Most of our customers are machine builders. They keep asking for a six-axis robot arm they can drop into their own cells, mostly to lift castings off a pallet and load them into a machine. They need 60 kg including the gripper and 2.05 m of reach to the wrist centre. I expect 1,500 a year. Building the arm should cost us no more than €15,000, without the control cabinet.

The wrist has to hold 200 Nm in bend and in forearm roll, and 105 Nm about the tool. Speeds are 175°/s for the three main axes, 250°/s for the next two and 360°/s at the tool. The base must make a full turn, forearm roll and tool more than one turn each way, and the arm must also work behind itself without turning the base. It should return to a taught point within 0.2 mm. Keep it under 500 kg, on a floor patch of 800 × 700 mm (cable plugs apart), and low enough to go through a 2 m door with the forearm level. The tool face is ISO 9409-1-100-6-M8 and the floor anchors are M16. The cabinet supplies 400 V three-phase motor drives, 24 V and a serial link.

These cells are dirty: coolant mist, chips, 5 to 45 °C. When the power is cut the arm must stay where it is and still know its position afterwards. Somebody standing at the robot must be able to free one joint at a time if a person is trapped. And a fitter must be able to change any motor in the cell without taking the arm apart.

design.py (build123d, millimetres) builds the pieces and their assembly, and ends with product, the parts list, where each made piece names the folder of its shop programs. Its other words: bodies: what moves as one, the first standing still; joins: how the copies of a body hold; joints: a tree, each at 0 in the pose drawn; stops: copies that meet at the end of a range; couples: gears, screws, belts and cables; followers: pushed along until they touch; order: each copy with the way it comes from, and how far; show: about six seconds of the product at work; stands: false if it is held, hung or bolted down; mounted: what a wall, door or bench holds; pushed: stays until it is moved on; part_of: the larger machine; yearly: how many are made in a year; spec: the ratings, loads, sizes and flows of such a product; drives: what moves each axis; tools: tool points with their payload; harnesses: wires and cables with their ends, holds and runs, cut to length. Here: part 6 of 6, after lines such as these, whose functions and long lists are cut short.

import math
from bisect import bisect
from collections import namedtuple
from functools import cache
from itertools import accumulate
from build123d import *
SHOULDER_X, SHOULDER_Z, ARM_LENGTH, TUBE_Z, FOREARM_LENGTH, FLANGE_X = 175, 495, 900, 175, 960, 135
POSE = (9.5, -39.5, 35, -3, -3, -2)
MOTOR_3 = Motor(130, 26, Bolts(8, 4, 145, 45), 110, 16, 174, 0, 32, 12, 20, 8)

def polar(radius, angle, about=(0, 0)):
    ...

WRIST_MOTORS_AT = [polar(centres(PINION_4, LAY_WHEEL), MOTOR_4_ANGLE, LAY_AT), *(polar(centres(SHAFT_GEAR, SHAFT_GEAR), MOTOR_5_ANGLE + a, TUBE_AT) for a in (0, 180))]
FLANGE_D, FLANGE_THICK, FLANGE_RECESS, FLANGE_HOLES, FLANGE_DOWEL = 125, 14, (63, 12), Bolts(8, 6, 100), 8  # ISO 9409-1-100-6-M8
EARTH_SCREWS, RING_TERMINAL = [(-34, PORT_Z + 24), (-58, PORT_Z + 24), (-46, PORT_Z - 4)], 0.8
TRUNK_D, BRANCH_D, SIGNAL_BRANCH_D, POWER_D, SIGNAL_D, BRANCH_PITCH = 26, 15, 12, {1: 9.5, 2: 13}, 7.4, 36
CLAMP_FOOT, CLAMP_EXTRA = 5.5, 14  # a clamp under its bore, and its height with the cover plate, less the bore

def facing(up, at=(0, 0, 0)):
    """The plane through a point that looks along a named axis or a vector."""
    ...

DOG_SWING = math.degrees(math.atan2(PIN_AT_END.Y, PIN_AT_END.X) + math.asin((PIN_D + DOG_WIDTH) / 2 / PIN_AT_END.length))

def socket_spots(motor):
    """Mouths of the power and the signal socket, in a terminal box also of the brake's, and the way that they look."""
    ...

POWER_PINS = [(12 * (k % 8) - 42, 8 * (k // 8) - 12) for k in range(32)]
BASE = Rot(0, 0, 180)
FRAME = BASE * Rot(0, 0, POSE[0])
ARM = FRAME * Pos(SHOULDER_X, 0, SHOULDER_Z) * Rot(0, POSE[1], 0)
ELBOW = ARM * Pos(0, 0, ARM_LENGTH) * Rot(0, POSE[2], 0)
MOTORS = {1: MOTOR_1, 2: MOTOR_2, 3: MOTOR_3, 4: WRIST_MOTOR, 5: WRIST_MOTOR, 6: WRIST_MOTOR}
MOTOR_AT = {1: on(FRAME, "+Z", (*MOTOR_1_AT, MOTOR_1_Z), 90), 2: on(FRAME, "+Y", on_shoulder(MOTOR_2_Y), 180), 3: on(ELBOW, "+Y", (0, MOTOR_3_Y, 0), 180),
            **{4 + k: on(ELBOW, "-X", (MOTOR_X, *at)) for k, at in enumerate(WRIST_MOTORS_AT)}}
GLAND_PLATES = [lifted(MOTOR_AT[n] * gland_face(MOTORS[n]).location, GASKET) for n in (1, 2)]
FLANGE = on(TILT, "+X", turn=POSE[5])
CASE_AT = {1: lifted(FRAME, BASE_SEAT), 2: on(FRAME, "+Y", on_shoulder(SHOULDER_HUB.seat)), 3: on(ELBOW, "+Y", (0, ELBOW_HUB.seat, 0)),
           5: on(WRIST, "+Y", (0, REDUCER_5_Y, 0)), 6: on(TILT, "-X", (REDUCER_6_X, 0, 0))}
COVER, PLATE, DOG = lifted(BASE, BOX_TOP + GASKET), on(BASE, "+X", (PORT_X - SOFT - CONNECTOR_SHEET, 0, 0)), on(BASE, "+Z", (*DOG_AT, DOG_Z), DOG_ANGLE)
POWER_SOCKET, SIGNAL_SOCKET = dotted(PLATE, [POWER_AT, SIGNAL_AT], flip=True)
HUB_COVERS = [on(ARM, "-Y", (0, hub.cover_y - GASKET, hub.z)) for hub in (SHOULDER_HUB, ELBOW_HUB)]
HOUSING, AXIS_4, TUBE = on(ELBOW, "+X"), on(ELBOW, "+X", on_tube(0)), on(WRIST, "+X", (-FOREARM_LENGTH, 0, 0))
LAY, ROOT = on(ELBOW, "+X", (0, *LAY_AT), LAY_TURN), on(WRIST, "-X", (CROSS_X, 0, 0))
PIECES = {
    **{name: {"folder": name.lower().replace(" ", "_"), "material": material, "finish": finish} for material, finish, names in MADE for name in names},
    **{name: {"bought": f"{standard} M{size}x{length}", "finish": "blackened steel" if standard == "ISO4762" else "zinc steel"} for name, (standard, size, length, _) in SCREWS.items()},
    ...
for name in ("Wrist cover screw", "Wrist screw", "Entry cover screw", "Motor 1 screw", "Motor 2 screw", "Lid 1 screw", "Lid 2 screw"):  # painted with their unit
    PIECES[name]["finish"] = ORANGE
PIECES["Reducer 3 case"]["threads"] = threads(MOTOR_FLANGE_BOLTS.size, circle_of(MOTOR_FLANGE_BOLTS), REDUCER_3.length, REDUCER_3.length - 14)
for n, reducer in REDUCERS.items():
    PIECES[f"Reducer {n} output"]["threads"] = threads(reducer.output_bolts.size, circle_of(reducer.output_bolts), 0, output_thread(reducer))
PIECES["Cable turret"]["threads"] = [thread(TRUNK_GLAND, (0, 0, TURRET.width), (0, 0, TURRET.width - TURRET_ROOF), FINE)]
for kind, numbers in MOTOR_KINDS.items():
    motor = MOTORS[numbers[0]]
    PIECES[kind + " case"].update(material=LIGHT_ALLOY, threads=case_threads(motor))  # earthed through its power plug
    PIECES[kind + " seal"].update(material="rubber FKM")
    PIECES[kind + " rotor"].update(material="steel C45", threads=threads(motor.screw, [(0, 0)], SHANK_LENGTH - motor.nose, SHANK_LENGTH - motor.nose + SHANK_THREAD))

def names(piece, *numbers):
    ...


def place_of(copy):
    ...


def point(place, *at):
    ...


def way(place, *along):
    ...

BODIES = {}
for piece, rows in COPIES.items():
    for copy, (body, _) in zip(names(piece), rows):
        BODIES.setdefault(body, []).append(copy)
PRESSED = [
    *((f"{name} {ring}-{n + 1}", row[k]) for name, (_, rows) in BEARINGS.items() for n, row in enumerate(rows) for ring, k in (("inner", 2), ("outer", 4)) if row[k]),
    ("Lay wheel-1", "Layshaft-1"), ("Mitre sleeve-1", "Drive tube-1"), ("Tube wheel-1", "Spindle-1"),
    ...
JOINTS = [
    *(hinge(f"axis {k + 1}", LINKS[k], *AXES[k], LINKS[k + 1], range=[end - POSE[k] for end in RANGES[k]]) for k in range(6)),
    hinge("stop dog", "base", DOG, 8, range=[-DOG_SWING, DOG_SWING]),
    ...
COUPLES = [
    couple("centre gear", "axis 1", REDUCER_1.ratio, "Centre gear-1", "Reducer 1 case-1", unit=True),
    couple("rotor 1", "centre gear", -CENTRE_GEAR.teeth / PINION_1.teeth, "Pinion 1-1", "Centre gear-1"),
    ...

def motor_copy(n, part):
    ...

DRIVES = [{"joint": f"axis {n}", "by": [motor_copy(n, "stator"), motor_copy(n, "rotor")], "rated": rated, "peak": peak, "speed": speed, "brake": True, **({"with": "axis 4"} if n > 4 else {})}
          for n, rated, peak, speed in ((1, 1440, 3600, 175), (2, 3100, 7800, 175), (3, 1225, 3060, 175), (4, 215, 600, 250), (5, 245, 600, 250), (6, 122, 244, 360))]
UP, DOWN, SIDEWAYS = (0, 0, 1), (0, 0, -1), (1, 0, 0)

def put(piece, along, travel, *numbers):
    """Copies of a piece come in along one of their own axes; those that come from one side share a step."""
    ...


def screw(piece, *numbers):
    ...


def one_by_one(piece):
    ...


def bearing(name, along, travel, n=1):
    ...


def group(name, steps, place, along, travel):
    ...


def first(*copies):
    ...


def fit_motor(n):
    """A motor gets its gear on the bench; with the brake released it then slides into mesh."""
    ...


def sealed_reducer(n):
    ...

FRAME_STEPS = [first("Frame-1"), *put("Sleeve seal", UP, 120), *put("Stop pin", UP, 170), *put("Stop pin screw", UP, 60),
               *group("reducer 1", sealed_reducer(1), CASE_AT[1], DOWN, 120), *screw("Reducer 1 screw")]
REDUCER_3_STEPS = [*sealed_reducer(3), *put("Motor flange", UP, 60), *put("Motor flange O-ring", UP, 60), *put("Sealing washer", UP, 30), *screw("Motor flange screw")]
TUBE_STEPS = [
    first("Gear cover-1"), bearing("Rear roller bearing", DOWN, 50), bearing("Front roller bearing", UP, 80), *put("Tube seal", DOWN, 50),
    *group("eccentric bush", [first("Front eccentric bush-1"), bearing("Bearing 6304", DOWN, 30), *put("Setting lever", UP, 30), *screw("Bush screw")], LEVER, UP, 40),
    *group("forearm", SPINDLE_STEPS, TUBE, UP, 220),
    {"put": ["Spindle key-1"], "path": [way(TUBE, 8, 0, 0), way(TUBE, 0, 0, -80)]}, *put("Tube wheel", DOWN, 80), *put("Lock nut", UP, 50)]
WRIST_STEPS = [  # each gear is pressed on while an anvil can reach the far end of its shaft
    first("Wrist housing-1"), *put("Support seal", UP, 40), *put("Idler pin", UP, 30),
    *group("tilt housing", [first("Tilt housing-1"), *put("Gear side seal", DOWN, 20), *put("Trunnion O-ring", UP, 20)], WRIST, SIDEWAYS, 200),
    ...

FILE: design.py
UPPER_ARM_STEPS = [
    first("Arm housing-1"), *group("reducer 3", REDUCER_3_STEPS, CASE_AT[3], DOWN, 130), *screw("Reducer 3 screw"),
    *put("Dowel", UP, 30, 1), *put("Diamond pin", UP, 30, 1),
    # Wheel 6 and the layshaft get their rear bearings under the bench press; the outer rings then slide into the housing.
    *group("wheel 6", [first("Bearing 6904 inner-1", "Bearing 6904 outer-1"), *put("Bore circlip 37", UP, 20), *put("Wheel 6", UP, 30)], TUBE, UP, 170),
    *group("layshaft", [first("Layshaft-1"), *put("Lay key", SIDEWAYS, 20), *put("Lay wheel", DOWN, 50), *put("Lay shim", DOWN, 30), bearing("Bearing 6302", DOWN, 30)], LAY, UP, 170),
    *group("tube", TUBE_STEPS, TUBE, UP, 150), *one_by_one("Gear cover screw"), *put("Lever washer", UP, 160), *put("Lever screw", UP, 170), *put("Dowel", UP, 30, 2),
    *group("wrist", WRIST_STEPS, TUBE, UP, 720), *one_by_one("Wrist screw"), *fit_motor(4), *fit_motor(5), *fit_motor(6), *screw("Wrist motor screw"),
    *fit_motor(3), *({"put": names("Motor 3 screw", *pair), "path": [way(ELBOW, 0, lift, 0), way(ELBOW, -300, 0, 0)]} for pair, lift in (((2, 3), MOTOR_3.length + 20), ((1, 4), 30)))]
ORDER = [
    first("Base-1"), *put("Cable sleeve", UP, 60), *put("Sleeve O-ring", UP, 140), *put("Diamond pin", UP, 50, 2), *put("Drain O-ring", UP, 50), *put("Stop dog", UP, 40), *put("Dog pivot", UP, 50),
    *group("frame", FRAME_STEPS, BASE, UP, 160), *screw("Base screw"),
    {"group": "cable bridge", "steps": [first("Cable turret-1"), *put("Turret O-ring", DOWN, 20), *put("Cable bridge", UP, 100)]},
    {"put": ["@cable bridge"], "path": [way(FRAME, 0, 0, 17.5), way(FRAME, 0, 260, 0)]}, *screw("Bridge screw"),
    *group("reducer 2", sealed_reducer(2), CASE_AT[2], DOWN, 220), *screw("Reducer 2 screw"),
    *fit_motor(1), *put("Motor 1 screw", UP, 270), *fit_motor(2), *screw("Motor 2 screw"),
    *group("lower arm", [first("Lower arm-1"), *put("Shoulder damper", UP, 60), *put("Elbow damper", UP, 80), *put("Damper sleeve", UP, 90), *put("Damper screw", UP, 100)], HUB_COVERS[0], UP, 260),
    *screw("Shoulder screw"),
    *group("upper arm", UPPER_ARM_STEPS, CASE_AT[3], UP, 560), *screw("Elbow screw"),
    *put("Trunk clamp", UP, 90), *screw("Trunk clamp screw"), {"put": ["Trunk gland-1"], "path": [way(FRAME, 0, 0, 12), way(FRAME, 0, 260, 0)]},
    {"put": ["Twin clamp-1"], "path": [way(FRAME, 0, 0, 10), way(FRAME, -200, 0, 0)]}, *screw("Twin clamp screw"), *screw("Bonding screw"), *put("Gland gasket", UP, 30),
    *(step for n, at in enumerate(GLAND_PLATES, 1)
      for step in group(f"gland plate {n}", [first(f"Gland plate-{n}"), *put(f"Power gland {n}", UP, 30), *put("Signal gland", UP, 30, n)], at, UP, 30)), *screw("Gland plate screw"),
    {"group": "cable bracket", "steps": [first("Cable bracket-1"), *put("Twin clamp", UP, 30, 2), *screw("Bracket clamp screw")]},
    {"put": ["@cable bracket"], "path": [way(ELBOW, 0, 0, -30), way(ELBOW, 100, 0, 0), way(ELBOW, 0, 300, 0)]}, *screw("Bracket screw"),
    *put("Entry gasket", UP, 60), *put("Entry cover", UP, 60), *screw("Entry cover screw"),
    *put("Shoulder gasket", UP, 140), *put("Elbow gasket", UP, 120), *put("Outlet gasket", UP, 200),
    *put("Shoulder cover", UP, 140), *put("Elbow cover", UP, 120), *put("Outlet plate", UP, 200), *screw("Arm cover screw"), *put("Arm power gland", UP, 20), *put("Arm signal gland", UP, 20),
    *put("Connector gasket", DOWN, 30),
    *group("connector plate", [first("Connector plate-1"), *put("Power socket", UP, 30), *screw("Power socket screw"), *put("Signal socket", UP, 30), *screw("Signal socket screw"), *screw("Earth screw")], PLATE, DOWN, 60),
    *screw("Connector plate screw"), *put("Base gasket", UP, 60),
    *group("base cover", [first("Base cover-1"), *put("Standoff", DOWN, 30), *put("Button pad", UP, 20), *put("Brake board", DOWN, 30), *put("Measuring board", UP, 30), *screw("Board screw")], COVER, UP, 80),
    *screw("Base cover screw"),
    *put("Lid 1 gasket", UP, 130), *put("Motor 1 lid", UP, 130), *screw("Lid 1 screw"), *put("Lid 2 gasket", UP, 30), *put("Motor 2 lid", UP, 70), *screw("Lid 2 screw"),
    *put("Rear gasket", DOWN, 250), *put("Barrel strip", (-1, 0, 0), 200), *put("Rear cover", (-1, 0, 0), 300), *put("Cover sleeve", UP, 26), *screw("Rear cover screw"),
    *put("Front cap", UP, 30), *put("Side cap", UP, 30), *put("Bottom O-ring", DOWN, 30), *put("Bottom plate", DOWN, 30), *screw("Bottom plate screw"), *put("Oil plug", UP, 20),
    *put("Floor washer", UP, 100), *put("Floor bolt", UP, 140),
]

# ======== Wiring
# Rails, all from the controller's cabinet through the two sockets on the base:
#   400 V three-phase from one servo driver an axis: 9, 19, 7.7, 4, 4 and 4 A; the stop circuit in the cabinet cuts them.
#   Protective earth to each motor, and so to frame and arm housing, and from the connector plate to the base and to the lower arm.
#   24 V 3.4 A for the brakes, switched (RELEASE) and standing (for the six buttons), through the brake board to each motor.
#     A bare contact in the cabinet breaks RELEASE; a 33 V two-way suppressor across each coil then drives its current down, so that the brakes close at once.
#   24 V 0.2 A and an RS-422 link for the measuring board. Two thin screened cables go to each motor: excitation with thermistor, and sine with cosine.

# motor, pins before the first, amps, wire; motor 2 has two wires a phase
PHASES = [(1, 0, 9, "AWG14"), (2, 0, 9.5, "AWG14"), (2, 6, 9.5, "AWG14"), (3, 0, 7.7, "1.5 mm2"), *((n, 0, 4, "0.75 mm2") for n in (4, 5, 6))]
POWER_PLUGS = {1: "Mega-Fit 2x3", 2: "Mega-Fit 2x5", **dict.fromkeys((3, 4, 5, 6), "Mini-Fit 2x3")}
BRAKE_PLUGS = (1, 2)  # these brakes have a plug of their own, as their wires are too thin for Mega-Fit contacts
BRAKE_AMPS = {1: 0.6, 2: 1, 3: 0.6, 4: 0.4, 5: 0.4, 6: 0.4}
LINK_NETS = ("+24V_SIGNAL", "GND", "TX_P", "TX_N", "RX_P", "RX_N")
RESOLVER_SOCKETS = [(x, y) for y in (15, 31) for x in (-24, -2, 20)]
CORE_COLOURS, PAIRS_AND_SCREEN = ("white", "brown", "green", "yellow", "grey", "pink"), ("white", "brown", "green", "yellow", "bare screen")


def resolver_nets(n):
    """One row of the plug for each cable; the last pin of a row takes the screen. The returns meet only on the board."""
    return "EXCITE", "GND", f"PTC{n}", "GND", "GND", f"SIN{n}", "GND", f"COS{n}", "GND", "GND"


def socket_end(n, k, plug):
    mouths, out = socket_spots(MOTORS[n])
    return {"on": motor_copy(n, "case"), "by": plug, "at": point(MOTOR_AT[n], *mouths[k]), "out": way(MOTOR_AT[n], *out), "row": way(MOTOR_AT[n], *facing(out).x_dir),
            "keyed": "numbered, and by the length of its branch", "fitted_in_place": bool(MOTORS[n].box)}


def ring_end(copy, *out):
    return {"on": copy, "by": "ring M4", "at": point(place_of(copy), 0, 0, -RING_TERMINAL), "out": way(place_of(copy), *out), "row": way(place_of(copy), *UP)}


def held(copy, at=(0, 0, 7), along=UP, how="by"):
    return {how: copy, "at": point(place_of(copy), *at), "along": way(place_of(copy), *along)}


def led(place, *points):
    return [point(place, *at) for at in points]


def sleeved(*via):
    return {"via": list(via), "cover": "sleeve"}


ENDS = {
    "power": {"on": "Power socket-1", "by": "spring", "at": point(POWER_SOCKET, 0, 0, -14), "out": way(POWER_SOCKET, *DOWN), "amps": 16,
              "pins": {str(k + 1): point(POWER_SOCKET, *at, -14) for k, at in enumerate(POWER_PINS)}},
    "earth": ring_end("Earth screw-1", 0, -1, 0),
    "earth to arm": ring_end("Earth screw-3", 0, -1, 0),
    "arm earth": ring_end("Bonding screw-2", 0, 1, 0),
    "brake supply": {"board": "Brake board-1", "ref": "J1"},
    "brakes": {"board": "Brake board-1", "ref": "J2"},
    **{f"input {n}": {"board": "Measuring board-1", "ref": f"J{n}", "keyed": "numbered"} for n in MOTORS},
    **{f"motor {n}": socket_end(n, 0, POWER_PLUGS[n]) for n in MOTORS},
    **{f"resolver {n}": socket_end(n, 1, "Micro-Fit 2x5") for n in MOTORS},
    **{f"brake {n}": socket_end(n, 2, "Micro-Fit 2x1") for n in BRAKE_PLUGS},
}
LINK_ENDS = {
    "signal": {"on": "Signal socket-1", "by": "solder", "at": point(SIGNAL_SOCKET, 0, 0, -12), "out": way(SIGNAL_SOCKET, *DOWN),
               "pins": {str(k + 1): point(SIGNAL_SOCKET, *polar(5, 60 * k), -12) for k in range(len(LINK_NETS))}},
    "link": {"board": "Measuring board-1", "ref": "J7"},
}
HOLDS = {
    "base": held("Trunk clamp-1", (0, 0, CLAMP_FOOT + TRUNK_D / 2), SIDEWAYS),
    "turret": held("Trunk gland-1"),
    **{f"{kind} gland {n}": held(copy) for n in (1, 2) for kind, copy in (("power", f"Power gland {n}-1"), ("signal", f"Signal gland-{n}"))},
    **{f"{kind} {name}": held(f"Arm {kind} gland-{n}") for kind in ("power", "signal") for n, name in enumerate(("shoulder", "outlet", "entry"), 1)},
    **{f"{kind} {name}": held(f"Twin clamp-{n}", (0, s * BRANCH_PITCH / 2, CLAMP_FOOT + BRANCH_D / 2), SIDEWAYS)
       for s, kind in ((1, "power"), (-1, "signal")) for n, name in enumerate(("frame", "bracket"), 1)},
    **{kind + " motors": held("Tie mount-1", (0, s * BRANCH_PITCH / 2, CLAMP_FOOT + d / 2), SIDEWAYS, "tie") for s, kind, d in ((1, "power", BRANCH_D), (-1, "signal", SIGNAL_BRANCH_D))},
}
# The leads of the boards are long enough to lift the base cover and unplug them.
RUNS = [
    *({"via": [end, length, "base"], "cover": "ties"} for end, length in (("power", 215), ("brakes", 240))), ["brake supply", 190, "power"], ["earth", 115, "power"],
    ["earth to arm", 220, "base"], ["power shoulder", 115, *led(ARM, (-30, -172, 8), (-54, -154, 6)), "arm earth"],
    *([f"input {n}", length, "base"] for n, length in zip(MOTORS, (245, 230, 215, 255, 240, 225))),
    # Through axis 1 the wires run loose and greased, with no sleeve or tie, so that each twists by itself; the turret gives them 350 mm on the axis.
    # In its gland they are potted, which makes it tight
    ["base", 690, *led(BASE, (-90, -45, 56), (5, -80, 36), (52, -22, 34), (0, 0, 100)), "turret"],
    sleeved("turret", 420, *led(FRAME, (-16, 45, 445), (-60, 165, 440), (-119, 205, 490)), "power gland 1"),
    sleeved("turret", 380, *led(FRAME, (-16, 45, 460), (-40, 150, 460), (-85, 195, 495)), "signal gland 1"),
    sleeved("turret", 560, *led(FRAME, (-12, 50, 430), (-45, 170, 380), (-95, 265, 420)), "power gland 2"),
    sleeved("turret", 510, *led(FRAME, (-4, 55, 440), (-30, 170, 400), (-75, 260, 425)), "signal gland 2"),
    *([f"{kind} gland {n}", length, f"{end} {n}"] for kind, end in (("power", "motor"), ("power", "brake"), ("signal", "resolver")) for n, length in ((1, 105), (2, 130))),
]
# Two bundles run side by side to the upper arm: in a loop to the middle of the shoulder, through the lower arm, and in a loop round the elbow.
for u, kind, end, lengths, tails in ((-BRANCH_PITCH / 2, "power", "motor", (330, 555, 795, 535, 170, 220), (255, 540, 570, 465)),
                                     (BRANCH_PITCH / 2, "signal", "resolver", (300, 530, 795, 535, 155, 210), (255, 560, 600, 470))):
    RUNS += [
        sleeved("turret", lengths[0], *led(FRAME, (-22 + u / 3, -22 - u / 2, 445), (-80 + u, -50 - u / 2, 400)), kind + " frame",
                lengths[1], *led(FRAME, (-85 + u, -235 + u, 315), (30 + u, -335 + u, 385), (145 + u, -305, 475)), kind + " shoulder",
                lengths[2], *led(ARM, (u, -165, 60), (u, -185, 330), (u, -225, 580)), kind + " outlet",
                lengths[3], *led(ELBOW, (72 + u, -348, -66), (88 + u, -345, 36), (140 + u / 2, -284, 94 + u / 2), (180, -185, 92 + u)), kind + " bracket",
                lengths[4], *led(ELBOW, (150, -30, u + 5)), kind + " entry",
                lengths[5], *led(ELBOW, (100, 95, u - 8), (65, 135, u - 4)), kind + " motors"),
        sleeved(kind + " motors", tails[0], *led(ELBOW, (-100, 135, u), (-135, 90, u)), f"{end} 3"),
        *(sleeved(kind + " motors", tails[n - 3], *led(ELBOW, (-170, 135, 20 + u), (-265, 110 + u, 130), (-275, y + 20, z + u)), f"{end} {n}") for n, (y, z) in enumerate(WRIST_MOTORS_AT, 4)),
    ]
# The harness is made and tested on the bench, with all its plugs; those of motors 1 and 2 go on after their gland plates, which stay on it. It is drawn through
# the open robot, one plug after the other; covers and plates are slipped over the plugs, and the split glands and clamps close round the bundles.
HARNESSES = [
    {"name": "Robot", "after": "Elbow screw-1", "ends": ENDS, "holds": HOLDS, "runs": RUNS,
     "wires": [*([f"{phase}{n}", f"power.{4 * row + k}", f"motor {n}.{pin + k}", f"{size} flex 600 V {colour}", amps]
                 for row, (n, pin, amps, size) in enumerate(PHASES) for k, (phase, colour) in enumerate(zip("UVW", ("brown", "black", "grey")), 1)),
               *(["PE", f"power.{4 * row + 4}", f"motor {n}.{pin + 4}", size + " flex green-yellow"] for row, (n, pin, _, size) in enumerate(PHASES)),
               ["PE", f"power.{len(POWER_PINS)}", "earth.1", "2.5 mm2 flex green-yellow"], ["PE", "earth to arm.1", "arm earth.1", "1.5 mm2 flex green-yellow"],
               *([net, f"brakes.{n + 6 * k}", f"brake {n}.{1 + k}" if n in BRAKE_PLUGS else f"motor {n}.{5 + k}", "0.5 mm2 flex " + colour, amps]
                 for n, amps in BRAKE_AMPS.items() for k, (net, colour) in enumerate(((f"BRAKE{n}", "red"), ("GND", "blue")))),
               *([net, f"power.{4 * len(PHASES) + 1 + k}", f"brake supply.{k + 1}", "0.75 mm2 flex " + colour, 3.4] for k, (net, colour) in enumerate((("+24V", "red"), ("RELEASE", "orange"), ("GND", "blue"))))],
     "cables": [{"kind": "4x0.14 screened twisted-pair FEP robot cable", "d": 3.4, "from": f"input {n}", "to": f"resolver {n}",
                 "cores": [[resolver_nets(n)[pin - 1], str(pin), str(pin), colour, 0.03] for pin, colour in enumerate(PAIRS_AND_SCREEN, row)]} for n in MOTORS for row in (1, 6)]},
    {"name": "Base earth", "after": "Connector plate screw-1", "ends": {"plate": ring_end("Earth screw-2", -1, 0, 0), "base": ring_end("Bonding screw-1", -1, 0, 0)},
     "runs": [["plate", 200, "base"]], "wires": [["PE", "plate.1", "base.1", "2.5 mm2 flex green-yellow"]]},
    {"name": "Link", "after": "Connector plate screw-1", "ends": LINK_ENDS, "runs": [{"via": ["signal", 160, "link"], "cover": "twisted"}],
     "wires": [[net, f"signal.{k + 1}", f"link.{k + 1}", "AWG24 " + CORE_COLOURS[k], 0.2] for k, net in enumerate(LINK_NETS)]},
]


def pose(*angles):
    return {f"axis {k + 1}": angle - POSE[k] for k, angle in enumerate(angles)}

product = {
    "name": "Six-axis industrial robot, 60 kg, 2.05 m",
    "yearly": 1500,
    "pieces": PIECES,
    "bodies": BODIES,
    "joins": [*([a, b, "press"] for a, b in PRESSED), ["Barrel strip-1", "Arm housing-1", "glue"]],
    "joints": JOINTS,
    "couples": COUPLES,
    # The stop pin swings the dog against one of the base's two lugs, so that axis 1 has a full turn between its stops.
    "followers": [{"joint": "stop dog", "between": ["Stop dog-1", "Stop pin-1"], "pushed": True}],
    "stops": [{"joint": "stop dog", "at": s * DOG_SWING, "between": ["Stop dog-1", "Base-1"]} for s in (1, -1)],
    "drives": DRIVES,
    "tools": [{"on": "Tool flange-1", "at": point(FLANGE, 0, 0, FLANGE_X), "payload_kg": 60}],
    "harnesses": HARNESSES,
    "order": ORDER,
    "show": [{"move": pose(-50, 35, 15, 0, 40, -50), "seconds": 1.3}, {"move": pose(-50, 0, 10, 0, 80, -50), "seconds": 0.8},
             {"move": pose(135, -10, -5, 90, -45, 90), "seconds": 1.7}, {"move": pose(110, 35, -40, 90, -20, 200), "seconds": 1},
             {"move": pose(*POSE), "seconds": 1.4}],
    "stands": False,
    "mounted": ["Base-1"],
    "part_of": "robot cell",
    "spec": {"grams": 435000, "volts": 400, "mates": [["Tool flange-1", f"PCD {FLANGE_HOLES.circle}"]],
             "loads": [{"on": "Tool flange-1", "newtons": 590, "way": [0, 0, -1], "at": point(FLANGE, 0, 0, FLANGE_X)},
                       *({"joint": f"axis {n}", "newton_metres": torque} for n, torque in ((4, 200), (5, 200), (6, 105)))]},
}
